**Background**

Irrigation reservoirs and fish ponds fill with sludge, and draining them to dig it out costs the owner a season's water. Contractors want a tracked pond cleaning robot: a submersible machine, controlled from the bank, that crawls over the floor of a full pond, takes up the sludge and sends it ashore through a hose. Floors are concrete or plastic liner. The water is fresh and silty.

**Goals**

- Clean a strip at least 1.0 m wide in one pass, and wider than the tracks.
- Take soft sludge up to 250 mm deep, with solids to 45 mm, and deliver against 12 m of head (1.2 bar).
- Travel at 8 m/min or more, and creep at 1 m/min in thick sludge.
- Lift the intake at least 200 mm clear of the floor with 10 kg of sludge in it. While working, it must follow bumps of 50 mm and dips of 20 mm without the operator's help.
- Climb a wet 1-in-4 ramp, and stand still on it when power or control is lost.

**Constraints**

- Work at 10 m depth, IP68.
- Supply is 400 V three-phase, with at most 6.5 kW of motors on board.
- The discharge fits the contractors' 3 inch (76 mm) hose.
- For transport: at most 2.0 m long, 1.4 m wide and 0.95 m high. Mass in air is at most 300 kg, the limit of the service vehicle's crane.
- Mean ground pressure is at most 30 kPa, with no metal fastener proud of the faces that bear on the liner.
- Volume is 20 machines a year. Works cost is at most EUR 30,000 each without the shore cabinet, with no tooling that needs more than a year's sales to pay back.
- The maker is a small machine builder with a general workshop. Foundries, moulders, gear cutters, extruders, sheet-metal firms, platers, rubber suppliers and printing services are all within reach.

## Design

**Pull, grip and a soft floor**

I start with the ramp. At the 300 kg limit, a 1-in-4 slope asks 300 × 9.81 × 0.243 = 715 N. I allow as much again for hose, cables and the head pushing into sludge, so I want about 1.5 kN from two tracks.

A moulded rubber track would be quiet and simple, but 40 belts a year don't pay for a mould. I take stainless 12B roller chain with a bridge plate on each outer link and rivet a PVC block to each: 71 blocks a side, 90 mm wide, sawn from strip. The rivet heads lie 2 mm below the block's face, which spares the liner. Four polyethylene wheels a side span 838 mm. Each block has a flat 25 mm long between its bevels. At 230 kg, the mean pressure is 2,256 N over 46 flats of 90 × 25 mm, less their rivet pockets, or 23 kPa.

The sprocket could sit at floor level, but then its motor and seals would work in sludge. I put it 583 mm up, which makes the track a triangle. Its 21 teeth give a 63.9 mm pitch radius, so 60 N m pulls 0.94 kN a track and 1.88 kN in all. One turn moves 400 mm, so 25 rpm gives 10 m/min.

**One drive, three times**

Hydraulic motors would need pressure and return lines in the umbilical for barely 1 kW of small drives. A long in-line gearmotor on each side would meet its twin in the middle, where the pump's tail and cable swing as the head lifts. So I stand a motor upright on a worm box: 0.25 kW at 1,400 rpm, 1.7 N m, through 56:1 at 63% gives 60 N m at 25 rpm. The box is only 76 mm thick between its covers.

The same box, with a 0.37 kW two-pole winding, drives the head. That repetition serves the cost limit: 60 housings a year are enough for good fixtures, but a casting would add a pattern and a risk of porous walls. I mill them from 6061 block and anodise them.

An oiled worm may run back, so each track motor has a spring-applied 2 N m brake. It holds 2 × 56 / 0.0639 = 1.75 kN a track before any help from friction, and it closes when its supply drops.

For 10 m of water, each output shaft has a silicon carbide face seal, an oil-filled room and then a lip seal. The motor can's 4 mm lid sees 1.24 × 0.1 × (71/4)² = 39 MPa. Leak probes lie below the windings.

**Bringing a metre of sludge to one pipe**

A plain suction slot, 1 m by 50 mm, would take in 100 m³/h at only 0.56 m/s, which I don't trust to loosen settled sludge. An auger with opposite flights feeds the middle instead. It is 120 mm across, on a 48 mm core, and its flights span about 1.14 m. At 46 rpm and 125 mm pitch, the two halves move about 6.6 m³/h. The rest of a deep layer must flow to the pump by itself.

A motor on the auger's end would be simple, but it would stand in the sludge, meet the wall first and hang 850 mm ahead of the lift pivot. I put the drive at the knee of the right arm, about 370 mm ahead of the pivot. One chain runs down inside the arm to a jack shaft in a closed tunnel of the hood. A second runs in a bay at the hood's right end, so no chain crosses the sludge's way. At 47 N m and a 39.8 mm radius, the end chain pulls 1.2 kN, and so does the long one, as its jack sprocket has the same 13 teeth, against a 1.5 kN working load. An M3 shear bolt protects the auger and its chains. It gives way near 65 N m, above the rated 47 but below the 94 of a stalled motor, where an M4 would hold to about 115.

A pump ashore would have to suck sludge up a long line. A bought 5.5 kW vortex pump on board pushes it instead. Fixed to the chassis, it would need a large suction hose that bends with every lift. I fix it to the lift frame, where a short, straight hose joins it to the hood. The price is a heavier lift.

**Lifting a head with a pump on its back**

I estimate the lift frame, pump and auger at 112 kg. With 10 kg of sludge in the hood, their common centre lies some 400 mm ahead of the pivot, and they need about 480 N m. An actuator straight onto the arms would lie where the pump and its outlet are. I stand it at the tail instead, on a bell crank with two pull links.

Its lever is 231 mm, the crank's other arm is 228 mm, and the links pull 267 mm above the lift pivot. So 1 kN at the rod gives 271 N m, and the load asks about 1.8 kN, or 1.9 kN at the bottom of travel. The geared motor's 1.6 N m, through 2.5:1 and an 18 × 4 mm screw at 35%, gives 2.2 kN. That screw holds by itself. The board cuts the motor off at about 4.4 kN. There the 60.3 × 3 mm crank tube sees some 100 MPa in bending, and about 120 with torsion, against a proof stress of 205.

The 100 mm stroke turns the frame by 20°. The front eye of each link is a slot with 30 mm of travel. With the rod right in, the head rests on its polyethylene skids and follows the floor, without a position sensor.

**Twenty machines a year**

Frame, arms, hood and covers are laser-cut 316, folded where they need stiffness, then welded and passivated. Welded frames pull out of line, so crank, lift frame, jack shaft and auger turn on self-aligning polymer ball bushes, whose seats are bored after welding. Wheels and rollers are turned from polyethylene rod. Magnesium anodes protect the aluminium beside so much stainless.

Motors, worm sets, chains, sprockets, bearings, seals and pump are bought. Two umbilicals plug into the rear: one feeds the pump, the other a junction box. From there, cables go over the top to the track motors, round the rear to the actuator, and forward past the arm to the auger drive. Each of the three built-in motors has a plug under its screwed lid, so a can opens without pulling on the winding.

The worm units are built and air-tested on the bench. The chassis takes the crank, then the complete lift frame with pump and head, then drives, wheels, chains and covers, and last the actuator and electrics. For service, a jack screw moves each rear axle up to 30 mm back to tension its track. A cover and a hatch open the long auger chain with its drive in place.

**Check against the brief**

- **Strip:** met. The flights reach across 1.14 m against 1.0, and the tracks are 0.92 m over their blocks.
- **Sludge of 250 mm:** missed, unless a trial shows otherwise. At 1 m/min a full layer brings 18 m³/h to the 1.2 m head. The auger alone accounts for 6.6, or about 90 mm, if its flights run full, and I have no figure for what flows in by itself. Before release, a trial must show that the head clears a full layer at that speed; if it doesn't, the auger has to carry up to 2.7 times as much, with only 80 W left within the power limit.
- **Solids and head:** to be tested. The pump is specified for 45 mm and 1.2 bar, but the auger leaves only 46 mm between its core and the hood, and the flow at full head has to be measured. The outlet takes 76 mm hose.
- **Speed:** 10 m/min against 8, met. Creeping at 1 m/min means about 5 Hz at the motor, so torque there is to be tested.
- **Lift:** height met, about 260 mm under the brush and 280 under the skids, where 200 is asked. With 10 kg of sludge, the rod has some 15% in hand on estimated masses, so that load is to be tested.
- **Floor following:** met for bumps, about 70 mm up against 50. Not shown for dips: the skids reach some 23 mm down against 20, but 1 mm at the rod moves them by 3, so the tolerance of the lower limit contact has to be worked out.
- **Ramp:** pull and brakes suffice, with 1.88 and 3.5 kN against 715 N of slope. If control is lost, the shore cabinet must drop the brakes' supply, which is still to be specified. Grip of wet PVC is to be tested, as it needs a friction coefficient of 0.25 before any drag from hose and head.
- **Depth and IP68:** to be tested in a tank and at pressure.
- **Power:** 5.5 + 2 × 0.25 + 0.37 + 0.05 = 6.42 kW of the 6.5 allowed, met.
- **Size:** at most about 1.7 × 1.22 × 0.83 m at any height of the head, within 2.0 × 1.4 × 0.95 m, met.
- **Mass:** specified at 230 kg, which is under 300. It is my own estimate, so the first machine must be weighed.
- **Ground pressure:** 23 kPa mean against 30, met, though it peaks under the wheels and under the head's narrow skids. Block rivets and skid screws are sunk.
- **Cost:** not costed. Before release, quotes for parts and fixtures must be added up against the EUR 30,000 and the year's payback. The shared worm unit, flat sheet, turned plastics and absence of moulds serve it.

Three weak spots stay open. The rotor overhangs its bearing by 68 mm with a 0.3 mm air gap. I estimate the shaft at twice the stiffness that the magnetic pull demands, and the first unit must prove it. The end chain's bay drains but isn't sealed, and the tunnel opens into it, so both auger chains run wet. Their life in silt has to be worked out, and the bay and the arm's chain case sealed if it is too short. And a hard jam shears the auger's bolt before the overload relay trips, so the machine must come ashore for a new one. I have yet to ask the buyer whether that will do. The model has the present auger, without the greater capacity that the trial may call for.

design.py (build123d, millimetres) builds the pieces and their assembly, and ends with product, the parts list, where each made piece names the folder of its shop programs. Part 1 of 6:

FILE: design.py
"""Tracked pond cleaning robot: a submersible sludge crawler with an auger head on a lifting pump frame."""
import functools
import math

from build123d import *

# +x is forward, x = 0 the rear axle. Places in side view are (x, z); a size named _Y is measured from the middle.


def toward(angle):
    return Vector(math.cos(math.radians(angle)), math.sin(math.radians(angle)))


RIGHT, LEFT = SIDES = (-1, 1)
COARSE = {3: 0.5, 4: 0.7, 5: 0.8, 6: 1, 8: 1.25, 10: 1.5, 12: 1.75}  # ISO 261 pitches
CLEAR = {3: 3.4, 4: 4.5, 5: 5.5, 6: 6.6, 8: 9, 10: 11, 12: 13}  # ISO 273 clearance holes
EDGE, LEAD_IN = 0.5, 1  # chamfers
SEAT, BUSH_PRESS, SEAL_PRESS = 0.01, 0.04, 0.3  # interference of bearing seats (k6), polymer bushes and lip seals
WELD_PLAY, WELD_END_PLAY = 0.3, 1  # of a tube in the plate that it is welded into, and at each end of a shaft in a weldment
SHEET, PLATE = 2, 4

# Tracks
CHAIN_12B = dict(pitch=19.05, roller=12.07, inside=11.68, plate=1.8, high=16.1, pin=5.72, pin_l=22.7)  # ISO 606
TRACK_Y, TRACK_LINKS, TRACK_TEETH, TRACK_SAG_R = 415, 142, 21, 3600
TOP_PLATE_L, TOP_PLATE_T, CHAIN_RISE = 24, 2, 13.5  # the bridge on each outer link, and the height of its underside over the pins
BLOCK_GROOVE_W = 19.4  # the bridge lies in this groove and keeps the block square
BLOCK_W, BLOCK_L, BLOCK_T, BLOCK_BEVEL = 90, 33, 12, 4
RIVET_D, RIVET_POCKET, RIVET_SEAT = 5, 10, 7
WHEELBASE = 44 * CHAIN_12B["pitch"]
WHEEL_D, WHEEL_IN, WHEEL_OUT = 228, -37, 43
WHEEL_DISH_D, WHEEL_DISH = 128, 10
WHEEL_GROOVE_D, WHEEL_GROOVE_W, WHEEL_WEB, WHEEL_HOLLOW_D = 184.8, 25, 36, 168
WHEEL_HUB_D, WHEEL_RECESS, WHEEL_MOUTH = 46, 23, (202, -21)  # the ring that is milled out of a wheel's inner side, and the step in its rim there
AXLE_Z = WHEEL_D / 2 + BLOCK_T
AXLES = [Vector(WHEELBASE * k / 3, AXLE_Z) for k in range(4)]
APEX = Vector(170, 583)
PIN_D, PIN_PLAY, END_PLAY = 20, 0.06, 0.3  # axles and stub pins in their bushes
BUSH_OD, BUSH_L, BUSH_FLANGE_D, BUSH_FLANGE = 23, 16.5, 30, 1.5
AXLE_COLLAR_D, AXLE_NOSE_D, AXLE_THREAD = 28, 16, 20
AXLE_SPIGOT_D, AXLE_SPIGOT, AXLE_FLATS, AXLE_FLATS_Z = 14, 3.5, 24, (2, 12)  # its pilot in the frame plate, and its spanner flats
TENSION = (-30, 2)  # travel of the rear axle: 45 mm of chain, so a worn track is shortened by two pitches and set again
TENSION_COLLAR, TENSION_LUG, TENSION_LUG_X, TENSION_RISE, TENSION_SCREW_L = (30, 12), (17, 24, 8), 20, 8, 50  # the jack screw that pushes it back

# Side covers and wall rollers
COVER_Y, COVER_FOLD_Z, COVER_END_R, COVER_REAR_X = 464, 262, 52, -10
SHOULDER_ANGLE, SHOULDER_L = 15, 114
COVER_FOLD_X, SHOULDER_TOP_X = (18, 731), (33, 575)
COVER_NECK_X = 785
COVER_APEX_R, HUB_HOLE_D, COVER_SLOT_END = 40, 24, -44
COVER_POST, POST_D, POST_THREAD = APEX + Vector(0, -100), 18, 16
STRIP_X, STRIP_H, STRIP_DEPTH, STRIP_HOLE_D = (-18, 350), 46, 24, 20
REAR_STUD_L, REAR_STUD_IN = 30, 15  # the rear axle's nut is turned, and taken off, through the strip's open end at any tension
ROLLER_D, ROLLER_T = 100, 19
ROLLER_SLEEVE_D, ROLLER_FLANGE = 16, (26, 2)
ROLLER_ARM_W, ROLLER_ARM_T, ROLLER_ARM_AT, ROLLER_ARM_TURN = 28, 6, (6, 481), 35
ROLLER_ARM_LINE, ROLLER_REACH = [(-14, 0), (17, 0), (52, -42), (98, -42)], 82

# Frame
FRAME_Y, FRAME_REAR_X, FRAME_END_R, FRAME_APEX_R, FRAME_TIE_R = 361, -12, 45, 62, 30
FRAME_WINDOW = [(35, 235, 20), (100, 180, 20), (745, 180, 12), (290, 505, 30), (215, 440, 30), (90, 440, 20)]
FRAME_HOLES, FRAME_HOLE_D = [(210, 132), (628, 132), (770, 134)], 56
BOX, BOX_WALL, BOX_R = 40, 2, 4
FLOOR_BEAMS = [Vector(135, 105), Vector(700, 105)]
TIE_TUBE, TIE_TUBE_D, TIE_TUBE_WALL = Vector(70, 490), 38, 2.5
TOP_BEAM, STRUT_Y = Vector(-2, 735), 115
STRUT = [(21, 765, 5), (-32, 765, 5), (-102, 560, 30), (100, 112, 0), (100, 72, 5), (168, 72, 5), (168, 138, 5), (139, 138, 0), (-4, 460, 10), (100, 460, 25), (100, 515, 25), (21, 515, 10)]
CABLE_WAYS, GROMMET_D, MAIN_CABLE_D = [Vector(-45, 520), Vector(-20, 484)], 20, 14  # of the pump's cable and the multicore through the struts
STAY, STAY_BOLT = [(8, 480, 8), (42, 480, 8), (46, 516, 10), (134, 519, 10), (134, 646, 10), (106, 646, 10), (8, 520, 20)], Vector(25, 497)
STAY_WINDOW = [(42, 534, 4), (108, 534, 8), (108, 619, 4)]
GOOSE_NECK = [(-128, 780, 6), (-128, 827, 6), (-25, 827, 6), (30, 755, 10), (30, 707, 4), (-28, 707, 4), (-28, 780, 14)]
NECK_STRAP, NECK_STRAP_T = [(-62, 827, 2), (-25, 827, 6), (27, 759, 2), (-4, 759, 2)], 3
FORK_GAP, EYE_W = 22, 19
SLING_T, SLING_EYE_D, SLING_HOLE_D, SLING_RISE, SLING_FOOT = 8, 44, 18, 44, (26, -12, 8)  # lugs for 1 t shackles
SLING_LUGS = [(FLOOR_BEAMS[1], -300), (FLOOR_BEAMS[1], 300), (TOP_BEAM, 40)]  # a three-leg sling on these hangs the robot level
TOW_Y, TOW_REACH, TOW_RING_D = 260, 52, 60  # the umbilicals' strain grip and the recovery rope hook into this lug
ANODE_D, ANODE_T = 70, 14  # they waste in place of the aluminium housings

# Lift linkage
LIFT_PIVOT, CRANK_PIVOT = Vector(420, 126), Vector(43, 171)
PIVOT_TUBE_D, PIVOT_TUBE_WALL = 48, 2.5
CRANK_TUBE_D, CRANK_TUBE_WALL, CRANK_ROOM_D = 60.3, 3, 68  # 120 MPa when the lift cuts off at 4400 N; the struts are cut back round it
STUB_FLATS, STUB_COLLAR, STUB_L, STUB_THREAD, STUB_HOLE_D, STUB_PLAY = 32, 6, 27, 19, 10.3, 0.1
BALL_D, BALL_W, RACE_D, RACE_W = 29, 16, 35, 12  # ISO 12240-1 series E, size 20: a ball bush on each stub pin tilts 9 degrees, so no weldment has to be in line
HUB_LIP, HUB_L, HUB_BORE = 3, 18, 28
ACTUATOR_TOP, ACTUATOR_LEAN, ACTUATOR_L = Vector(-70, 803), 11, 598
ACTUATOR_FOOT = ACTUATOR_TOP + toward(270 - ACTUATOR_LEAN) * ACTUATOR_L
STROKE = (-20, 80)  # from 25 under the floor to 280 over it at the skids
FLOAT = 30  # a slot in each pull link lets the floor push the head up by 100
LEVER = [(-192, 245, 16), (-238, 178, 22), (18, 124, 40), (88, 124, 40), (88, 220, 40), (-64, 192, 60), (-160, 214, 20)]
CRANK_PIN, ARM_PIN = Vector(-50, 401), Vector(505, 392)
UPRIGHT = [(-74, 421, 16), (-30, 170, 30), (28, 122, 30), (90, 136, 35), (83, 206, 30), (18, 415, 16)]
LINK_T, LINK_W, LINK_EYE_D = 8, 20, 32
SHOULDER_D, SHOULDER_M = 12, 10  # ISO 7379 shoulder screws
BOSS_D, BOSS_L, BOSS_BORE_L = 20, 28, 10  # a link pin's shoulder stands this deep in a welded boss
EYE_BUSH_OD, EYE_BUSH_L, EYE_BUSH_FLANGE_D, EYE_BUSH_FLANGE = 14, 9, 20, 1

# Lift frame
AUGER, ARM_SLOPE, ARM_RISE = Vector(1270, 111), 42, 12
# A chain runs down the right arm to a jack shaft in a closed tunnel of the hood, and a second one from there to the auger's right end
KNEE_TEETH, JACK_TEETH, AUGER_LINKS, END_LINKS, END_SLOPE, AUGER_CHAIN_Y = 12, 13, 66, 28, 44, 151.5
END_SLACK, END_SAG_R = 0.4, 325  # the second chain's centres stand this much short of taut, and its upper run sags
JACK = AUGER - toward(-END_SLOPE) * (CHAIN_12B["pitch"] * (END_LINKS - JACK_TEETH) / 2 - END_SLACK)
JACK_SLOT_ANGLE, JACK_TRAVEL, PIN_GUIDE = 100, (-2, 7), (32, 10)  # the jack shaft's outer pin slides along a guide: 4 mm of slack to close that chain, and 2 % of wear
KNEE = JACK - toward(-ARM_SLOPE) * CHAIN_12B["pitch"] * (AUGER_LINKS - (KNEE_TEETH + JACK_TEETH) / 2) / 2
ARM_Y, ARM_T, ARM_BEND_R, ARM_W = 170, 3, 4, 34
ARM_HALF, ARM_TOP, ARM_BOTTOM, ARM_REAR_L, KNEE_HOLE_D = 55, 55, 55, 245, 38
LEG_R = 40
CASE_COVER_POSTS = [KNEE + toward(-ARM_SLOPE) * s for s in (395, 348, 185)]
WALL_POSTS = [KNEE + toward(-ARM_SLOPE) * s for s in (135, 95)] + [KNEE - toward(ARM_RISE) * 185]
ARM_POSTS, CASE_SEAM = CASE_COVER_POSTS + WALL_POSTS, 162  # the drive's wall ends this far down the arm, and the chain's cover begins
KNEE_GUARD, KNEE_GUARD_AT, KNEE_GUARD_Y = [(796, 692, 45), (872, 616, 40)], 170, 149  # it rises over the right arm, in front of the auger's drive
LASHING_EYE_AT, LASHING_EYE_Y, LASHING_EYE = 180, 151, (22, 86, 6)  # behind the knee, on the right arm: width, height, thickness
WALL_TRAVEL, CLIP_SCREW = (-2, 8), KNEE - toward(ARM_RISE) * 150 + toward(ARM_RISE - 90) * 40  # travel of the auger drive, and the clip of its cable
BRACE_X, BRACE_Y, BRACE_W, BRACE_H = (405, 1112), (156, 42), 35, 18  # the ends of the V that holds the head sideways, and its legs
BRACE_SCREWS, LUG_X, LUG_W = [Vector(1092, 20 * side) for side in SIDES], 1074, 90
STRAP_TOP, STRAP_LEAN, STRAP_W, STRAP_L = Vector(829, 605), 10, 42, 355

# Pump and pipes
PUMP_TILT, NECK_L, PUMP_BACK = 15, 110, 355
PIPE_D, PIPE_WALL = 76.1, 2  # 3 inch hose size
VOLUTE_D, VOLUTE_L, PUMP_D, PUMP_L, PUMP_PCD = 290, 112, 190, 540, 120
PUMP_JOINT_Z, PUMP_ENTRY_Z, PUMP_TERMINALS_X, PUMP_LEAD_HOLE = 472, 500, 50, (55, 32)
PUMP_STATOR = (172, 96, 262, 130, 42)  # outside, bore, start, stack, end winding
OUTLET, OUTLET_FLANGE_D, OUTLET_PCD, OUTLET_FLANGE_T = (160, 70, 205), 130, 108, 6
OUTLET_SCREWS = [toward(angle * side) * OUTLET_PCD / 2 for angle in (62, 135) for side in SIDES]  # clear of the bend
BEND_R, BEND_ANGLE, TAIL_L, TAIL_COLLAR = 95, 60, 152, 62
BULKHEAD_H, BULKHEAD_END_H = 156, 80
PUMP_BEAM_AT, PUMP_BEAM_H, U_BOLT_D, U_BOLT_LEG, U_BOLT_THREAD = 288, 30, 8, 142, 30
GASKET_SET = 1.6  # of the 2 mm outlet gasket
HOSE_WALL, HOSE_STRETCH, HOSE_GAP, HOSE_GRIP, CLAMP_W = 6, 0.5, 10, 45, 20

# Head
HEAD_W, HOOD_END_T = 1200, 4
HOOD_HALF = HEAD_W / 2 - HOOD_END_T
HOOD = [Vector(p) for p in ((1204, 76), (1124, 160), (1105, 269), (1126, 292), (1164, 295), (1324, 158), (1353, 110), (1388, 95))]  # the inside of the hood
HOOD_SEAM = 2
NECK = (HOOD[1] + HOOD[2]) / 2
NECK_HOLE_D, CHAIN_SLOT_W, CHAIN_SLOT_HALF = 70, 29, 53
HATCH_AT, HATCH_Y, HATCH_HOLE, HATCH_SIZE, HATCH_PITCH = 35, 173, (44, 70), (60, 128), 108  # under the jack shaft's inner sprocket
SKID = [(1098, 262, 15), (1120, 298, 12), (1166, 301, 15), (1324, 170, 30), (1352, 108, 30), (1322, 48, 25), (1278, 40, 25), (1232, 78, 30)]
SKID_T, SKID_SCREWS = 10, [Vector(1228, 168), Vector(1301, 160)]
SKID_SINK, SKID_POCKET_D, SKID_POCKET = 2, 20, 6  # the screws lie this far under a skid's face; pockets in its back take the heads in the end plate
CHEEK = [(1322, 215, 12), (1294, 258, 18), (1228, 270, 10), (1170, 312, 20), (1060, 338, 22), (1018, 316, 20), (1062, 262, 20), (1100, 225, 0)]
FLAP_W, FLAP_T, FLAP_START, CLAMP_STRIP_W, CLAMP_STRIP_T = 88, 4, 10, 24, 3
LIP_SCREWS_Y, BRUSH_HOLDER, BRISTLE_L = [-540, -270, 0, 270, 540], 28, 42
AUGER_D, CORE_D, CORE_WALL, FLIGHT_PITCH, FLIGHT_T, FLIGHT_TURN = 120, PIVOT_TUBE_D, PIVOT_TUBE_WALL, 125, 3, 358
RIGHT_FLIGHTS, LEFT_FLIGHTS = [[start + FLIGHT_PITCH * k for k in range(4)] for start in (-558, 82)]  # where each begins
AUGER_GAP, CHAIN_INSET, WELD_ON_HUB = 10.5, 19, (58, -11)  # from flights to hood, and from a chain to the wall beside it; hub of a weld-on sprocket
BAY_W, BAY_POSTS, BAY_FLOOR, BAY_HOLE_D = 33, [Vector(1135, 268), Vector(1212, 150), Vector(1330, 112)], (58, -50, -112), 90  # the closed room of the second chain
SPINDLE_D, SPINDLE_L, SPINDLE_BODY, SPINDLE_BORE_L, DRIVE_NECK = 25, 26, 25, 21, (36, 12)
SHEAR_M, SHEAR_L, SHEAR_AT = 3, 45, 6  # an A4-70 bolt through hub and spindle shears near 65 N m, before the motor stalls and before key or chain yield

# Worm units: heights are measured from the output shaft, widths from the middle of the housing
TRACK_UNIT_Y, AUGER_UNIT_Y, AUGER_UNIT_TILT = 170, 66, 7
MODULE, WORM_D, WHEEL_TEETH, BACKLASH = 2, 32, 56, 0.25
WORM_X = -(WORM_D + MODULE * WHEEL_TEETH) / 2
WORM_LEAD, WORM_HALF, WORM_BORE, WORM_SPACER_D, WORM_COLLAR_D = math.pi * MODULE, 19, 16, 21, 25
WHEEL_BORE, SLIP = 26, 0.03  # the keyed seat of the worm wheel and its play
GEAR_FACE, GEAR_HUB_D, GEAR_HUB_END, GEAR_HOLE_D, GEAR_HOLE_PCD = 16, 44, -20, 20, 76
GEAR_RIM_BORE, GEAR_WEB = 98, 7
HOUSING_R, HOUSING_HALF, HOUSING_REAR, HOUSING_FLOOR, HOUSING_CORNER = 74, 38, -112, -64, 30
CAVITY_D, WORM_ROOM_D, COVER_PCD, COVER_THREAD, BASE_PCD = 122, 38, 136, 14, 54
B6202, B6004, B6005 = (15, 35, 11), (20, 42, 12), (25, 47, 12)  # ISO 15: bore, outside, width
B3203 = (17, 40, 17.5)
LOW_BEARING_Z, TOP_BEARING_Z = -52, 54  # the head bearing stands close under the overhung rotor, over the oil, and is sealed and greased (2RS)
FOOT_CAP_D, FOOT_CAP_Z, FOOT_PCD, FOOT_RELIEF, CAP_SCREW_THREAD = 56, -58, 46, (27, 2), 10  # the foot bearing is pressed on from below, and this cap closes its bore
FOOT_BORE_TOP, FOOT_CLIP_Z = -34, -40.5  # a circlip keeps that bearing off the wheel's teeth when the worm shaft is pressed out
HOUSING_POCKET_AT, HOUSING_POCKET = (-93, 9), (26, 94, 13)  # in the face that looks to the left
PLUG_M, PLUG_THREAD, OIL_LEVEL = 10, 12, 30  # DIN 908 plugs, M10 x 1, that drain a housing and fill it to this height, and take the leak test's air
FIT, CORD, GROOVE_W, GROOVE_DEPTH = 0.05, 3, 4, 2.3  # spigots and their O-rings
FACE_RING_D, FACE_CORD, FACE_GROOVE_W, FACE_GROOVE_DEPTH = 67, 2, 3, 1.5
BASE_SPIGOT_RING_Z = 70  # with the face ring it keeps oil and water from the base's screw holes
COVER_T, SPIGOT_Z, SPIGOT_BORE, COVER_RING_Z = 7, 26, 110, 32
NOSE_D, NOSE_PCD, AXLE_TUBE_D, AXLE_FLANGE_D, AXLE_FLANGE_T, AXLE_PCD, PILOT_D, PILOT = 84, 70, 56, 100, 14, 80, 58, 3
TRACK_NOSE, AUGER_NOSE = FRAME_Y - TRACK_UNIT_Y, ARM_Y - ARM_W - PLATE - AUGER_UNIT_Y
# From the pond inward: a silicon carbide face seal, a room full of oil, a lip seal on a ground land, then the bearing
FACE_SEAL_D, FACE_SEAT_L, FACE_HEAD_L, OIL_ROOM, LIP_SEAL_D, SEAL_W, LAND_RELIEF = 42, 7, 18, (32, 4), 40, 7, 0.06
FACE_SEAL_PRESS = 0.7  # of its rubber cup in the housing and its bellows on the shaft
TRACK_FACE, KNEE_FACE, NOSE_ROOM_D, NOSE_BOSS_D = TRACK_NOSE + PILOT, 43, 48, 60  # where the seals' faces rub
SHAFT_COLLAR_D, SHAFT_THREAD, SPROCKET_BORE, TRACK_SEAT, KNEE_SEAT = 30, 17, 22, (TRACK_FACE + FACE_HEAD_L, 250), (KNEE_FACE + FACE_HEAD_L, 90.5)
CAN_D, CAN_WALL, CAN_FOOT, CAN_TOP, CAN_SCREW_Z, CAN_RING_Z, CAN_SPIGOT = 159, 2, 85, 205, 92, 106, 26
CAN_BORE = CAN_D - 2 * CAN_WALL
CAN_STOCK_WALL, CAN_SEAT, CAN_SEAT_L, CAN_PLUG = 5, 154, 27, 153.9  # the tube as bought, the O-ring's land in it, and the spigot there
CAN_MOUTH, CAN_MOUTH_L, CAN_CONE, CAN_STEP = 156, 12, 15, 155.7  # the screw holes lie in a wider mouth, which the ring passes untouched; a cone leads it in
CAN_LID_T, CAN_LID_BORE, CAN_LID_RING_Z, CAN_LID_M, CAN_LID_THREAD = 4, 142, 199, 152, (186, 193)  # the lid screws in under its O-ring, M152 x 1.5
SPANNER_HOLES, SPANNER_HOLE = [(74 * side, 0) for side in SIDES], (5, 2.5)
SOCKET_Z, SOCKET_D, SOCKET_R, SOCKET_TURNS = 155, 25, (76, 90), (60, -60, 0)
BASE_FLOOR, BASE_CUP_D, BASE_RIM_D, WORM_SEAL_Z, WORM_SEAL_D = 86, 128, 151, 70, 30
BASE_TURNS, EARTH_ANGLE, EARTH_THREAD, TAG_T, TAG_L = (180, 180, 0), 60, 7, 0.8, 13
STATOR_D, STATOR_BORE, STATOR_Z, STACK, WINDING, AIR_GAP, ROTOR_BORE = 135, 80, 112, 32, 20, 0.3, 15
GUTTER, GUTTER_Z = (126, 72), 80  # round the floor of each motor, 12 under the winding
PROBE_ANGLE, PROBE_R, PROBE_H = 180, 55, 7  # a leak probe lies in it, on the side that is low in the auger's motor at any lift
CHANNEL_D, CHANNEL_R, CHANNEL_Z = 12, 64.5, 100  # the way of its leads past the stator
CONNECTOR_ANGLE, CONNECTOR_R, SOCKET_BODY, SOCKET_FOOT, PLUG_L, PLUG_NOSE = 75, 54, (26, 18, 12), (9, 2.5), 12, 9  # the plug of each motor, under the can's lid
BRAKE_D, BRAKE_L, BRAKE_PCD, BRAKE_DISC, BRAKE_BORE, BRAKE_HUB = 76, 32, 66, 5.5, 10, (18, 14)
BRAKE_POST_D, BRAKE_POST_L, BRAKE_POST_THREAD, BRAKE_TURN = 8, 22, 11, 15

# Lift actuator: heights are measured from its top pin
CAN_OFFSET, BAND_D = -33, 167
LID_Z, BASE_Z, LID_T = (-68, -97), (-263, -300), 10
LID_BORE = 130
ACTUATOR_TUBE_D, ACTUATOR_COLLAR_D, COLLAR_END, TUBE_END = 76, 80, -345, -462
COLLAR_BEAD = (84, 15)
BASE_POCKETS, BASE_POCKET_Z = [((-44, 0), 56), ((-15, 50), 42), ((-15, -50), 42)], -274  # in the base's underside
BASE_TOP, GEAR_FLOOR, TUBE_TOP, TUBE_BORE, TUBE_FLOOR, TUBE_PCD = -237, -262, -289, 54, -422, 66
ROD_D, ROD_EYE, EYE_FLATS = 30, 16, 46
RAMP_ANGLE, RAMP_R = 20, 10  # the rod's flats run out in ramps, which its seal slides over
ROD_DEPTH = 190
SCREW_D, SCREW_PITCH, SCREW_END, SCREW_BEARING_Z, GEAR_BORE = 18, 4, -432, -283, 14  # ISO 2904 Tr18 x 4
CREST_PLAY = 0.25  # ISO 2904: the nut is cut out to 18.5, the screw down to 13.5
NUT_TOP, NUT_FLANGE_D, NUT_FLANGE, NUT_L, NUT_M = -316, 42, 5, 34, 24
MAGNET_D, MAGNET_BORE, MAGNET_T, MAGNET_Z, MAGNET_PLAY = 40, 24, 4, -327, 0.3  # it is glued on a spigot of the nut, and its travel lies in the middle of the tube's bore
LIMIT_Z, LIMIT_REACH = (TUBE_FLOOR + 1, TUBE_TOP - 1), 7  # the ends of the switch strip; a contact opens this far before the magnet's middle reaches it
LIMIT_SPAN = STROKE[1] - STROKE[0] + 2 * LIMIT_REACH
SPUR_MODULE, PINION_TEETH, SPUR_TEETH, SPUR_BACKLASH, SPUR_Z = 1.25, 20, 50, 0.1, (-256, -244)
MOTOR_X = -SPUR_MODULE * (PINION_TEETH + SPUR_TEETH) / 2
MOTOR_D, MOTOR_L, MOTOR_SHAFT_D, MOTOR_SHAFT_L, MOTOR_BOSS_D, MOTOR_PCD = 56, 142, 12, 32, 32, 44
MOTOR_PLATE_SCREWS = [(-44, 44), (-44, -44), (-84, 22), (-84, -22)]
GEAR_ROOM_D, MOTOR_ROOM_D, HUB_ROOM_D, LEAD_HOLE = 78, 58, 28, (0, 25.5)
LID_GLAND, EYE_STEM_D, EYE_M = (-52, -25), 28, 12
ACTUATOR_PROBE, ACTUATOR_EARTH = (22, -56), (-45, -50)  # on top of the base, from its middle

# Junction box and umbilical anchor
JUNCTION_FRONT, JUNCTION_Z, JUNCTION_SIZE = 14, 648, (140, 166, 56)
JUNCTION_WALL, JUNCTION_FLOOR, JUNCTION_CORNER = 16, 12, 12
LID_RING_INSET, LID_SCREW_INSETS = 12, (5.5, 7)  # the O-ring, and the screws at the sides and corners
JUNCTION_MOUNTS = [Vector(-14, 640), Vector(-14, 690)]
BOARD_SIZE, BOARD_AT, BOARD_HOLES, STANDOFF_L = (88, 62), (0, -14), (80, 54), 8
BOARD_PLUGS, PLUG_Y, PLUG_PITCH = {"supply": -32, "probe": -7, "limits": 10, "motor": 27}, -24, 3.81  # x of each plug's pin 1
STRIP_AT, STRIP_HOLES, STRIP_WAYS, BOX_EARTH = (0, 34), 84, 15, (0, 58)  # terminal strip and earth screw
ANCHOR_X, ANCHOR_Z, ANCHOR_H, ANCHOR_L, CONNECTOR_D = (-150, 0), 660, 92, 62, 34


# ---------------------------------------------------------------- sketches and places

def left_of(way):
    return Vector(-way.Y, way.X).normalized()


def heading(way):
    return math.degrees(math.atan2(way.Y, way.X))


def crossing(p, u, q, v):
    """Where the line through p along u meets the line through q along v."""
    return p + u * ((q - p).cross(v).Z / u.cross(v).Z)


def beside(points, gap):
    """The line that runs at that gap to the left of a bent line."""
    ways = [b - a for a, b in zip(points, points[1:])]
    corners = [crossing(p + left_of(u) * gap, u, p + left_of(v) * gap, v) for p, u, v in zip(points[1:], ways, ways[1:])]
    return [points[0] + left_of(ways[0]) * gap, *corners, points[-1] + left_of(ways[-1]) * gap]


def corner(p, radius=0):
    return p.X, p.Y, radius


def circle_of(pcd, count=4, first=45):
    return [toward(first + 360 * k / count) * pcd / 2 for k in range(count)]


def outline(corners):
    """A closed sketch through corners (x, y, radius)."""
    with BuildSketch(mode=Mode.PRIVATE) as sketch:
        area = sum(a[0] * b[1] - a[1] * b[0] for a, b in zip(corners, [*corners[1:], corners[0]]))
        Polygon(*[c[:2] for c in corners[::1 if area > 0 else -1]], align=None)
        for x, y, radius in corners:
            if radius:
                fillet(sketch.vertices().sort_by_distance((x, y, 0))[0], radius)
    return sketch.sketch


def around(circles):
    """A closed sketch drawn tight round circles (centre, radius), which are listed anticlockwise."""
    pairs = list(zip(circles, circles[1:] + circles[:1]))
    out = [toward(heading(q - p) - math.degrees(math.acos((r - s) / (q - p).length))) for (p, r), (q, s) in pairs]
    with BuildSketch(mode=Mode.PRIVATE) as sketch:
        with BuildLine():
            for ((p, r), (q, s)), way, then in zip(pairs, out, out[1:] + out[:1]):
                Line(p + way * r, q + way * s)
                TangentArc(q + way * s, q + then * s, tangent=left_of(way))
        make_face()
    return sketch.sketch


def slot(p, q, width):
    with BuildSketch(mode=Mode.PRIVATE) as sketch:
        with Locations((p + q) / 2):
            SlotCenterToCenter((q - p).length, width, rotation=heading(q - p))
    return sketch.sketch


def folded(points, thickness, radius):
    """The section of a folded sheet that lies to the left of a bent line."""
    points = [Vector(p) for p in points]
    turns = [0, *[1 if (b - a).cross(c - b).Z > 0 else -1 for a, b, c in zip(points, points[1:], points[2:])], 0]
    near = [corner(p, k and radius + thickness * (k > 0)) for p, k in zip(points, turns)]
    far = [corner(p, k and radius + thickness * (k < 0)) for p, k in zip(beside(points, thickness), turns)]
    return outline(near + far[::-1])


def fold(on, p, q, angle, thickness, radius):
    """The bend along a panel's edge from p to q, and the plane of the next panel, which lies to the left of that edge."""
    p, q = on.from_local_coords(p), on.from_local_coords(q)
    edge = Plane(p, x_dir=q - p, z_dir=on.z_dir)
    hinge = Axis(p + on.z_dir * (thickness + radius if angle > 0 else -radius), (q - p) * angle)
    end = Face(Wire.make_polygon([p, q, q + on.z_dir * thickness, p + on.z_dir * thickness]))
    turned = Face.make_rect(1, 1, edge).rotate(hinge, abs(angle))
    return Solid.revolve(end, abs(angle), hinge), Plane(turned.center(), x_dir=q - p, z_dir=turned.normal_at())


def chamfered(profile):
    """The (radius, z) points of a turned profile given as (diameter, z) or (diameter, z, chamfer)."""
    points, out = [Vector(p[0] / 2, p[1]) for p in profile], []
    for k, p in enumerate(points):
        size = profile[k][2] if len(profile[k]) > 2 else 0
        out += [p + (points[(k + side) % len(points)] - p).normalized() * size for side in (-1, 1)] if size else [p]
    return [(p.X, p.Y) for p in out]


def half_section(profile):
    return Plane.XZ * outline([(*p, 0) for p in chamfered(profile)])


def ring(outside, bore, z0, z1):
    return [(bore, z0), (outside, z0), (outside, z1), (bore, z1)]


def seal_groove(d, z, way=1, width=GROOVE_W, depth=GROOVE_DEPTH):
    """An O-ring groove at z in a profile that runs up (way 1) or down (-1) along diameter d."""
    return [(d, z - way * width / 2), (d - 2 * depth, z - way * width / 2), (d - 2 * depth, z + way * width / 2), (d, z + way * width / 2)]


def tapped(size, depth, pitch=None):
    """A blind tapped hole down from z = 0, with its tap drill three pitches deeper."""
    pitch = pitch or COARSE[size]
    core, end = size - pitch, depth + 3 * pitch
    with BuildPart(mode=Mode.PRIVATE) as hole:
        revolve(half_section([(0, 1), (size, 1), (size, -depth), (core, -depth), (core, -end), (0, -end - 0.18 * core)]), Axis.Z)
    return hole.part


def keyseat(shaft_d, key, z):
    """The DIN 6885 seat of a key (width, height, length, depth in the shaft), on the +x side of a shaft at z."""
    with BuildPart(mode=Mode.PRIVATE) as seat:
        with BuildSketch(Plane((shaft_d / 2 - key[3], 0, z), x_dir=(0, 0, 1), z_dir=(1, 0, 0))):
            SlotOverall(key[2], key[0])
        extrude(amount=key[1])
    return seat.part


def keyway_top(shaft_d, key):
    return shaft_d / 2 - key[3] + key[1] + 0.3


def gear_teeth(module, teeth, backlash, tip_r=None):
    """An involute gear of 20 degrees, with a tooth on +x."""
    pitch_r = module * teeth / 2
    base_r, root_r, tip_r = pitch_r * math.cos(math.radians(20)), pitch_r - 1.25 * module, tip_r or pitch_r + module
    involute = lambda r: math.tan(a := math.acos(min(base_r / r, 1))) - a
    half = lambda r: math.degrees((math.pi * module / 2 - backlash) / (2 * pitch_r) + involute(pitch_r) - involute(r))
    low_r = max(base_r, root_r)
    with BuildSketch(mode=Mode.PRIVATE) as sketch:
        with BuildLine():
            for at in [360 * k / teeth for k in range(teeth)]:
                for side in SIDES:
                    ThreePointArc(*[toward(at + side * half(r)) * r for r in (low_r, pitch_r, tip_r)])
                    if low_r > root_r:
                        Line(*[toward(at + side * half(low_r)) * r for r in (root_r, low_r)])
                Line(*[toward(at + side * half(tip_r)) * tip_r for side in SIDES])
                Line(toward(at + half(low_r)) * root_r, toward(at + 360 / teeth - half(low_r)) * root_r)
        make_face()
    return sketch.sketch


def spot(p, y=0):
    """The point in space of a place in side view."""
    return Vector(p.X, y, p.Y)


def across(p, y, way=RIGHT, turn=0):
    """At that place in side view, with z pointing to one side and x turned up from the forward direction."""
    return Location(Plane(spot(p, y), x_dir=spot(toward(turn)), z_dir=(0, way, 0)))


def flat_at(y, thickness, side):
    """For a plate drawn in side view, whose inner face lies at y on that side."""
    return across(Vector(), -y if side == RIGHT else y + thickness)


def radial(angle, radius, z):
    """On a round face about z, pointing outward."""
    return Location(Plane(toward(angle) * radius + Vector(0, 0, z), x_dir=(0, 0, 1), z_dir=toward(angle)))


FLIP = Rot(180, 0, 0)
UP = (Align.CENTER, Align.CENTER, Align.MIN)


# ---------------------------------------------------------------- chains

def pitch_radius(chain, teeth):
    return chain["pitch"] / 2 / math.sin(math.pi / teeth)


def leaving(p, r, q, s):
    """The angle at which a chain that runs clockwise leaves one wheel for the next."""
    return heading(q - p) + math.degrees(math.acos((r - s) / (q - p).length))


def sweep_of(centre, radius, start, turn):
    steps = max(int(abs(math.radians(turn) * radius)), 2)
    return [centre + toward(start + turn * k / steps) * radius for k in range(steps + 1)]


def stepped(path, pitch, count):
    """The pins of a chain that lies along a path."""
    pins, k = [path[0]], 0
    while len(pins) < count:
        while (path[k + 1] - pins[-1]).length < pitch:
            k += 1
        way, back = (path[k + 1] - path[k]).normalized(), path[k] - pins[-1]
        pins.append(path[k] + way * (math.sqrt(back.dot(way) ** 2 - back.length ** 2 + pitch ** 2) - back.dot(way)))
    return pins


def slack_run(p, r, q, s, sag_r):
    """The angle at which a sagging chain leaves one wheel, its way to the next."""
    span, a, b = (q - p).length, sag_r + r, sag_r + s
    off = heading(q - p) + math.degrees(math.acos((span ** 2 + a ** 2 - b ** 2) / (2 * span * a)))
    sag = p + toward(off) * a
    on = heading(sag - q)
    return off, sweep_of(sag, sag_r, off + 180, on - off)[1:-1], on


@functools.cache
def track_pins():
    """From under the rear axle up the rear run, over the sprocket, down the slack front run and back along the floor."""
    pitch, rear, front = CHAIN_12B["pitch"], AXLES[0], AXLES[-1]
    r, top = math.hypot(WHEEL_D / 2 - CHAIN_RISE, pitch / 2), pitch_radius(CHAIN_12B, TRACK_TEETH)
    half, rise = math.degrees(math.asin(pitch / 2 / r)), leaving(rear, r, APEX, top)
    off, run, on = slack_run(APEX, top, front, r, TRACK_SAG_R)
    path = sweep_of(rear, r, 270 - half, rise - 270 + half) + sweep_of(APEX, top, rise, off - rise) + run + sweep_of(front, r, on, half - 90 - on)
    floor = [rear + Vector(pitch * (k + 0.5), CHAIN_RISE - WHEEL_D / 2) for k in range(round(WHEELBASE / pitch) + 1)]
    return [floor[0], *stepped(path, pitch, TRACK_LINKS - len(floor)), *floor[:0:-1]]


def loop_pins(driver, teeth, driven, driven_teeth, links, sag_r=None):
    r, s = pitch_radius(CHAIN_12B, teeth), pitch_radius(CHAIN_12B, driven_teeth)
    over, under = leaving(driver, r, driven, s), leaving(driven, s, driver, r)
    off, run, on = slack_run(driver, r, driven, s, sag_r) if sag_r else (over, [], over)
    path = [driver + toward(off) * r, *run, *sweep_of(driven, s, on, under - on - 360), *sweep_of(driver, r, under, off - under)]
    return stepped(path, CHAIN_12B["pitch"], links)


AUGER_PINS, END_PINS = loop_pins(KNEE, KNEE_TEETH, JACK, JACK_TEETH, AUGER_LINKS), loop_pins(JACK, JACK_TEETH, AUGER, JACK_TEETH, END_LINKS, END_SAG_R)


def link_places(pins):
    return [Location((p + q) / 2, (0, 0, heading(q - p))) for p, q in zip(pins, pins[1:] + pins[:1])]


def meshing(pins, centre, teeth):
    """The angle of a roller that lies in the sprocket at that centre."""
    return heading(min(pins, key=lambda p: abs((p - centre).length - pitch_radius(CHAIN_12B, teeth))) - centre)


def chain_links(chain, pins, bridge=False):
    pitch, inner = chain["pitch"], chain["inside"] / 2 + chain["plate"]
    ends, outer = [(-pitch / 2, 0), (pitch / 2, 0)], inner + 0.1 + chain["plate"]
    with BuildPart() as inner_link:
        with BuildSketch():
            SlotCenterToCenter(pitch, chain["high"])
        extrude(amount=inner, both=True)
        Box(3 * pitch, pitch, chain["inside"], mode=Mode.SUBTRACT)
        with Locations(*ends):
            Cylinder(chain["roller"] / 2, chain["inside"])
            Cylinder(chain["pin"] / 2 + 0.3, chain["pin_l"], mode=Mode.SUBTRACT)
    with BuildPart() as outer_link:
        with BuildSketch():
            SlotCenterToCenter(pitch, chain["high"])
            if bridge:
                Rectangle(TOP_PLATE_L, CHAIN_RISE + TOP_PLATE_T, align=(Align.CENTER, Align.MIN))
        extrude(amount=outer, both=True)
        Box(3 * pitch, 2 * CHAIN_RISE, 2 * (outer - chain["plate"]), mode=Mode.SUBTRACT)
        with Locations(*ends):
            Cylinder(chain["pin"] / 2, chain["pin_l"])
        if bridge:
            with Locations(Location((0, CHAIN_RISE + TOP_PLATE_T, 0), (-90, 0, 0))):
                Hole(RIVET_D / 2 + 0.05, TOP_PLATE_T)
    links = outer_link.part.solid(), inner_link.part.solid()
    return Part(Compound([links[k % 2].moved(place) for k, place in enumerate(link_places(pins))]).wrapped)


def sprocket(chain, teeth, bore, hub_d, hub_end, key=None):
    """An ISO 606 sprocket with a tooth gap on +x, its teeth centred on z = 0 and its hub on the -z side."""
    width, r, seat = 0.93 * chain["inside"], pitch_radius(chain, teeth), 0.505 * chain["roller"] + 0.15
    tip_r = r + 0.2 * chain["pitch"]
    with BuildPart() as wheel:
        taper = [(2 * tip_r - chain["pitch"], -width / 2), (2 * tip_r, -0.3 * width), (2 * tip_r, 0.3 * width), (2 * tip_r - chain["pitch"], width / 2)]
        revolve(half_section([(bore, hub_end), (hub_d, hub_end), (hub_d, -width / 2), *taper, (bore, width / 2)]), Axis.Z)
        with BuildSketch(mode=Mode.PRIVATE) as gap:
            with BuildLine():
                foot, flank = Vector(r) + toward(118) * seat, toward(28) * 0.42 * chain["pitch"]
                ThreePointArc(foot, (r - seat, 0), (foot.X, -foot.Y))
                Polyline(foot, foot + flank, (foot.X + flank.X, -foot.Y - flank.Y), (foot.X, -foot.Y))
            make_face()
        with BuildSketch():
            with PolarLocations(0, teeth):
                add(gap.sketch)
        extrude(amount=width / 2, both=True, mode=Mode.SUBTRACT)
        if key:
            Box(keyway_top(bore, key), key[0], 4 * abs(hub_end), align=(Align.MIN, Align.CENTER, Align.CENTER), mode=Mode.SUBTRACT)
    return wheel.part


# ---------------------------------------------------------------- standard parts

WHEEL_KEY, TRACK_KEY, KNEE_KEY, SPUR_KEY = (8, 7, 25, 4), (6, 6, 32, 3.5), (6, 6, 28, 3.5), (5, 5, 16, 3)  # DIN 6885 A
WORM_KEY, ROTOR_KEY, BRAKE_KEY = (5, 5, 28, 3), (5, 5, 20, 3), (3, 3, 12, 1.8)  # DIN 6885 A
SHAFT_CLIPS = {10: (9.6, 1.8), 15: (14.3, 2.2)}  # DIN 471: groove, width of the ring
CAP_HEADS = {3: (5.5, 2.5), 4: (7, 3), 5: (8.5, 4), 6: (10, 5), 8: (13, 6), 10: (16, 8)}  # ISO 4762: head, key
BUTTON_HEADS = {3: (5.7, 2), 4: (7.6, 2.5), 5: (9.5, 3), 6: (10.5, 4), 8: (14, 5), 10: (17.5, 6)}  # ISO 7380: head, key
NUTS = {3: (5.5, 2.4), 4: (7, 3.2), 6: (10, 5.2), 8: (13, 6.8), 10: (16, 8.4), 12: (18, 10.8)}  # ISO 4032: across flats, height
GLANDS = {16: (20, 22, 9), 20: (24, 24, 13), 25: (29, 28, 17)}  # across flats, height, cable
GLAND_PITCH, GLAND_THREAD = 1.5, 7
ELBOW_D, ELBOW_BORE, ELBOW_R, ELBOW_ANGLE, ELBOW_ENDS, ELBOW_THREAD = 28, 16, 36, 45, (18, 28), 10  # it turns the auger motor's cable down
ELBOW_BEND = Pos(-ELBOW_R, 0, ELBOW_ENDS[0]) * Rot(0, -ELBOW_ANGLE, 0) * Pos(ELBOW_R, 0)
ELBOW_MOUTH = ELBOW_BEND * Pos(0, 0, ELBOW_ENDS[1])


def revolved(profile):
    with BuildPart() as part:
        revolve(half_section(profile), Axis.Z)
    return part.part


def cap_screw(size, length):
    head, key = CAP_HEADS[size]
    with BuildPart() as screw:
        revolve(half_section([(0, -length), (size, -length, size / 10), (size, 0), (head, 0), (head, size, size / 10), (0, size)]), Axis.Z)
        with BuildSketch(Plane.XY.offset(size)):
            RegularPolygon(key / 2, 6, major_radius=False)
        extrude(amount=-0.55 * size, mode=Mode.SUBTRACT)
    return screw.part


def button_screw(size, length):
    (head, key), high = BUTTON_HEADS[size], 0.55 * size
    with BuildPart() as screw:
        with BuildSketch(Plane.XZ):
            with BuildLine():
                Polyline((0.4 * size, high), (0, high), (0, -length), (0.4 * size, -length), (size / 2, size / 10 - length), (size / 2, 0), (head / 2, 0), (head / 2, 0.15 * high))
                RadiusArc((0.4 * size, high), (head / 2, 0.15 * high), 0.6 * head)
            make_face()
        revolve(axis=Axis.Z)
        with BuildSketch(Plane.XY.offset(high)):
            RegularPolygon(key / 2, 6, major_radius=False)
        extrude(amount=-0.55 * high, mode=Mode.SUBTRACT)
    return screw.part


def countersunk_screw(size, length):
    """ISO 10642; the top of its head lies on z = 0."""
    with BuildPart() as screw:
        revolve(half_section([(0, -length), (size, -length, size / 10), (size, -0.62 * size), (2.24 * size, 0), (0, 0)]), Axis.Z)
        with BuildSketch():
            RegularPolygon(BUTTON_HEADS[size][1] / 2, 6, major_radius=False)
        extrude(amount=-0.4 * size, mode=Mode.SUBTRACT)
    return screw.part


def hexagon_screw(size, length):
    with BuildPart() as screw:
        revolve(half_section([(0, -length), (size, -length, size / 10), (size, 0), (0, 0)]), Axis.Z)
        with BuildSketch():
            RegularPolygon(NUTS[size][0] / 2, 6, major_radius=False)
        extrude(amount=0.66 * size)
    return screw.part


def oil_plug():
    with BuildPart() as plug:
        revolve(half_section([(0, -8), (PLUG_M, -8, 0.7), (PLUG_M, 0), (14, 0), (14, 3, EDGE), (0, 3)]), Axis.Z)
        with BuildSketch(Plane.XY.offset(3)):
            RegularPolygon(2.5, 6, major_radius=False)
        extrude(amount=-5, mode=Mode.SUBTRACT)
    return plug.part


def shoulder_screw(length):
    with BuildPart() as screw:
        revolve(half_section([(0, -length - 16), (SHOULDER_M, -length - 16, 1), (SHOULDER_M, -length), (SHOULDER_D - 0.04, -length), (SHOULDER_D - 0.04, 0), (18, 0), (18, 9, 1), (0, 9)]), Axis.Z)
        with BuildSketch(Plane.XY.offset(9)):
            RegularPolygon(3, 6, major_radius=False)
        extrude(amount=-5, mode=Mode.SUBTRACT)
    return screw.part


def set_screw(size, length):
    return revolved([(0, -length), (size, -length, size / 6), (size, 0), (size / 2, 0), (size / 2, -size / 2), (0, -size / 2)])


def lock_nut(size, nylon=True):
    flats, high = NUTS[size]
    with BuildPart() as nut:
        with BuildSketch():
            RegularPolygon(flats / 2, 6, major_radius=False)
        extrude(amount=high)
        if nylon:
            Cylinder(0.46 * flats, high + max(0.3 * size, 1.8), align=UP)
        Hole(size / 2)
    return nut.part


def flanged_bush(bore, outside, length, flange_d, flange):
    return revolved([(bore, flange - length), (outside + BUSH_PRESS, flange - length, EDGE), (outside + BUSH_PRESS, 0), (flange_d, 0), (flange_d, flange), (bore, flange)])


def ball_bush():
    """Ball and race; the race's outer face lies on z = 0."""
    middle, seat = -RACE_W / 2, RACE_D + BUSH_PRESS
    with BuildPart() as ball:
        with Locations((0, 0, middle)):
            Sphere(BALL_D / 2)
        revolve(half_section(ring(2 * BALL_D, PIN_D, middle - BALL_W / 2, middle + BALL_W / 2)), Axis.Z, mode=Mode.INTERSECT)
    with BuildPart() as race:
        revolve(half_section([(0, -RACE_W), (seat, -RACE_W, EDGE), (seat, 0, EDGE), (0, 0)]), Axis.Z)
        with Locations((0, 0, middle)):
            Sphere((BALL_D + FIT) / 2, mode=Mode.SUBTRACT)
    return ball.part, race.part


def bearing_rings(bore, outside, width):
    split = bore + 0.32 * (outside - bore)
    return revolved([(bore, 0, 0.3), (split, 0), (split, width), (bore, width, 0.3)]), revolved([(split + 0.6, 0), (outside, 0, 0.3), (outside, width, 0.3), (split + 0.6, width)])


def lip_seal(shaft, outside):
    lip, rim = shaft - 2 * SEAL_PRESS, outside + SEAL_PRESS
    return revolved([(shaft + 3, 0), (rim, 0, EDGE), (rim, SEAL_W, EDGE), (outside - 3, SEAL_W), (outside - 3, 2), (shaft + 5, 2), (shaft + 5, SEAL_W - EDGE), (shaft + 3, SEAL_W - EDGE), (lip, 5), (shaft + 2.4, 2), (lip, 0.6)])


def o_ring(bore, cord):
    with BuildPart() as torus:
        Torus((bore + cord) / 2, cord / 2)
    return torus.part


BORE_CLIPS = {35: (37, 1.5), 40: (42.5, 1.75)}  # DIN 472: groove and thickness


def circlip(bore):
    """As it lies in its groove."""
    groove, thick = BORE_CLIPS[bore]
    with BuildPart() as clip:
        with BuildSketch():
            Circle(groove / 2)
            with Locations((0.6, 0)):
                Circle(bore / 2 - 2.4, mode=Mode.SUBTRACT)
            Rectangle(bore, 8, align=(Align.MIN, Align.CENTER), mode=Mode.SUBTRACT)
        extrude(amount=thick)
    return clip.part


def circlip_groove(bore, z, way):
    groove, wide = BORE_CLIPS[bore][0], BORE_CLIPS[bore][1] + 0.1
    return [(bore, z), (groove, z), (groove, z + wide * way), (bore, z + wide * way)]


def shaft_circlip(shaft):
    """DIN 471, as it lies in its groove."""
    groove, wide = SHAFT_CLIPS[shaft]
    with BuildPart() as clip:
        with BuildSketch():
            with Locations((-0.2 * wide, 0)):
                Circle(groove / 2 + 0.8 * wide)
            Circle(groove / 2, mode=Mode.SUBTRACT)
            Rectangle(shaft, 3, align=(Align.MIN, Align.CENTER), mode=Mode.SUBTRACT)
        extrude(amount=1)
    return clip.part


def shaft_groove(shaft, z):
    """For a circlip over a hub that ends at z, in a profile that runs up."""
    return [(shaft - 0.02, z + 0.1), (SHAFT_CLIPS[shaft][0], z + 0.1), (SHAFT_CLIPS[shaft][0], z + 1.2), (shaft - 0.02, z + 1.2)]


def face_seal_seat():
    """Its lapped face lies on z = 0."""
    return revolved([(B6005[0] + 2, -FACE_SEAT_L), (FACE_SEAL_D + FACE_SEAL_PRESS, -FACE_SEAT_L, LEAD_IN), (FACE_SEAL_D + FACE_SEAL_PRESS, 0, EDGE), (B6005[0] + 2, 0)])

def face_seal_head():
    """Ring, bellows and spring at their fitted length; the bellows' collar grips the shaft."""
    grip, free = B6005[0] - FACE_SEAL_PRESS, B6005[0] + 2.5
    return revolved([(free, 0), (34, 0), (34, 2), (FACE_SEAL_D - 2, 2), (FACE_SEAL_D - 2, 7), (35, 8), (35, 13), (FACE_SEAL_D - 2, 14), (FACE_SEAL_D - 2, FACE_HEAD_L), (grip, FACE_HEAD_L), (grip, 11), (free, 10)])


def parallel_key(key):
    with BuildPart() as bar:
        with BuildSketch():
            SlotOverall(key[2], key[0])
        extrude(amount=key[1])
    return bar.part


def cable_gland(size):
    flats, high, cable = GLANDS[size]
    with BuildPart() as gland:
        revolve(half_section([(0, -GLAND_THREAD), (size, -GLAND_THREAD, EDGE), (size, 0), (flats - 1, 0), (flats - 1, high, 3), (0, high)]), Axis.Z)
        with BuildSketch(Plane.XY, Plane.XY.offset(0.4 * high)):
            RegularPolygon(flats / 2, 6, major_radius=False)
        extrude(amount=0.28 * high)
        Hole(cable / 2)
    return gland.part


def gland_elbow(size=20):
    """Its male end bears on z = 0, and it bends toward -x."""
    foot, socket = ELBOW_ENDS
    with BuildPart() as elbow:
        revolve(half_section([(ELBOW_BORE, -GLAND_THREAD), (size, -GLAND_THREAD, EDGE), (size, 0), (ELBOW_D, 0), (ELBOW_D, foot), (ELBOW_BORE, foot)]), Axis.Z)
        with BuildSketch(Plane.XY.offset(foot)):
            Circle(ELBOW_D / 2)
            Circle(ELBOW_BORE / 2, mode=Mode.SUBTRACT)
        revolve(axis=Axis((-ELBOW_R, 0, foot), (0, -1, 0)), revolution_arc=ELBOW_ANGLE)
        with Locations(ELBOW_BEND):
            add(revolved([(ELBOW_BORE, 0), (ELBOW_D, 0), (ELBOW_D, socket, EDGE), (size, socket), (size, socket - ELBOW_THREAD), (ELBOW_BORE, socket - ELBOW_THREAD)]))
    return elbow.part


def earth_tag():
    """A crimped M4 ring terminal, with its barrel toward -y."""
    with BuildPart() as tag:
        with Locations((0, -TAG_L / 4)):
            Box(3, TAG_L / 2, TAG_T, align=UP)
        Cylinder(3.8, TAG_T, align=UP)
        with Locations(Location((0, -TAG_L, 1.7), (-90, 0, 0))):
            Cylinder(1.7, TAG_L * 0.6, align=UP)
        Cylinder(2.15, TAG_T, align=UP, mode=Mode.SUBTRACT)
    return tag.part


SOCKET_SCREWS = [Vector(7 * side, SOCKET_BODY[1] + SOCKET_FOOT[0] / 2) for side in SIDES]


def plug_nose(play):
    """The section of a motor plug's nose, which one cut corner keys."""
    x, low, high = SOCKET_BODY[0] / 2 - 2 + play, 2 - play, SOCKET_BODY[2] - 2 + play
    return Plane.XZ * outline([(-x, low, 0), (x, low, 0), (x, high - 3, 0), (x - 3, high, 0), (-x, high, 0)])


def motor_socket():
    """It stands on z = 0, with its mouth on y = 0 toward -y and a catch on top."""
    wide, long, high = SOCKET_BODY
    with BuildPart() as socket:
        Box(wide, long, high, align=(Align.CENTER, Align.MIN, Align.MIN))
        Box(wide, long + SOCKET_FOOT[0], SOCKET_FOOT[1], align=(Align.CENTER, Align.MIN, Align.MIN))
        with BuildSketch(Plane.YZ):
            Polygon((2, high), (6, high), (6, high + 1), (5, high + 1), align=None)
        extrude(amount=2, both=True)
        extrude(plug_nose(0.1), PLUG_NOSE + 1, dir=(0, 1, 0), mode=Mode.SUBTRACT)
        with Locations(*SOCKET_SCREWS):
            Cylinder(CLEAR[3] / 2, SOCKET_FOOT[1], align=UP, mode=Mode.SUBTRACT)
    return socket.part


def motor_plug():
    """As it sits in its socket, with its latch behind the catch."""
    wide, long, high = SOCKET_BODY
    latch = [(-PLUG_L, high - 1), (2 - PLUG_L, high - 1), (2 - PLUG_L, high + 1.2), (6.1, high + 1.2), (6.1, high + 0.4), (7, high + 0.4), (9, high + 2.4), (-PLUG_L, high + 2.4)]
    with BuildPart() as plug:
        with Locations((0, 0, 1)):
            Box(wide, PLUG_L, high - 2, align=(Align.CENTER, Align.MAX, Align.MIN))
        extrude(plug_nose(0), PLUG_NOSE, dir=(0, 1, 0))
        with BuildSketch(Plane.YZ):
            Polygon(*latch, align=None)
        extrude(amount=2, both=True)
    return plug.part


def grommet():
    """It is pushed in from +z, with its cone first."""
    bore, rim = MAIN_CABLE_D, GROMMET_D + 5
    return revolved([(bore, -3, EDGE), (GROMMET_D - 2, -3), (GROMMET_D + 1.6, 0), (GROMMET_D, 0), (GROMMET_D, PLATE), (rim, PLATE), (rim, PLATE + 3, 1), (bore, PLATE + 3, EDGE)])


CLIP_BORE, CLIP_LOOP = 12, (0, -19, 8)  # DIN 3016


def cable_clip():
    """A lined P-clip for a cable along x; its screw hole lies on the origin."""
    with BuildPart() as clip:
        with Locations((0, -5)):
            Box(15, 26, SHEET, align=UP)
        Cylinder(3.2, SHEET, align=UP, mode=Mode.SUBTRACT)
        with Locations(Location(CLIP_LOOP, (0, 90, 0))):
            Cylinder(CLIP_LOOP[2], 15)
            Cylinder(CLIP_BORE / 2, 15, mode=Mode.SUBTRACT)
    return clip.part


# ---------------------------------------------------------------- tracks

WEB_Z = (WHEEL_OUT - WHEEL_DISH - WHEEL_WEB, WHEEL_OUT - WHEEL_DISH)
AXLE_L = COVER_Y - FRAME_Y - PLATE
AXLE_STEPS = [TRACK_Y - FRAME_Y - PLATE + z + way * (BUSH_FLANGE + END_PLAY) for z, way in zip(WEB_Z, SIDES)]
ROAD_WHEEL = [(BUSH_OD, WEB_Z[0], EDGE), (WHEEL_HOLLOW_D, WEB_Z[0], 4), (WHEEL_HOLLOW_D, WHEEL_MOUTH[1], 1), (*WHEEL_MOUTH, 4), (WHEEL_MOUTH[0], WHEEL_IN, 1), (WHEEL_D, WHEEL_IN, 2),
              (WHEEL_D, -WHEEL_GROOVE_W / 2), (WHEEL_GROOVE_D, -WHEEL_GROOVE_W / 2), (WHEEL_GROOVE_D, WHEEL_GROOVE_W / 2), (WHEEL_D, WHEEL_GROOVE_W / 2), (WHEEL_D, WHEEL_OUT, 2),
              (WHEEL_DISH_D, WHEEL_OUT, 1), (WHEEL_DISH_D, WEB_Z[1], 2), (BUSH_OD, WEB_Z[1], EDGE)]
AXLE = [(0, -AXLE_SPIGOT), (AXLE_SPIGOT_D, -AXLE_SPIGOT, EDGE), (AXLE_SPIGOT_D, 0), (AXLE_COLLAR_D, 0, EDGE), (AXLE_COLLAR_D, AXLE_STEPS[0]), (PIN_D - PIN_PLAY, AXLE_STEPS[0]), (PIN_D - PIN_PLAY, AXLE_STEPS[1], EDGE),
        (AXLE_NOSE_D - 0.1, AXLE_STEPS[1]), (AXLE_NOSE_D - 0.1, AXLE_L - EDGE, EDGE), (0, AXLE_L - EDGE)]
AXLE_SLEEVE = [(AXLE_NOSE_D, 0, 0.3), (AXLE_COLLAR_D, 0, EDGE), (AXLE_COLLAR_D, AXLE_L - AXLE_STEPS[1], EDGE), (AXLE_NOSE_D, AXLE_L - AXLE_STEPS[1], 0.3)]
TENSION_RING = [(10.5, 0, 0.3), (TENSION_COLLAR[0], 0, EDGE), (*TENSION_COLLAR, EDGE), (10.5, TENSION_COLLAR[1], 0.3)]
BLOCK_SECTION = [(-BLOCK_L / 2, 0), (BLOCK_L / 2, 0), (BLOCK_L / 2, BLOCK_T - BLOCK_BEVEL), (BLOCK_L / 2 - BLOCK_BEVEL, BLOCK_T), (BLOCK_BEVEL - BLOCK_L / 2, BLOCK_T), (-BLOCK_L / 2, BLOCK_T - BLOCK_BEVEL)]


def make_road_wheel():
    with BuildPart() as wheel:
        revolve(half_section(ROAD_WHEEL), Axis.Z)
        revolve(half_section(ring(WHEEL_HOLLOW_D - 8, WHEEL_HUB_D, WEB_Z[0], WEB_Z[0] + WHEEL_RECESS)), Axis.Z, mode=Mode.SUBTRACT)
    return wheel.part


def make_axle():
    with BuildPart() as axle:
        revolve(half_section(AXLE), Axis.Z)
        with Locations(FLIP * Pos(0, 0, AXLE_SPIGOT), (0, 0, AXLE_L - EDGE)):
            add(tapped(10, AXLE_THREAD), mode=Mode.SUBTRACT)
        with Locations(*[(0, AXLE_FLATS * side, AXLE_FLATS_Z[0]) for side in SIDES]):
            Box(AXLE_COLLAR_D, AXLE_FLATS, AXLE_FLATS_Z[1] - AXLE_FLATS_Z[0], align=UP, mode=Mode.SUBTRACT)
    return axle.part


def make_tension_collar():
    with BuildPart() as collar:
        revolve(half_section(TENSION_RING), Axis.Z)
    return collar.part
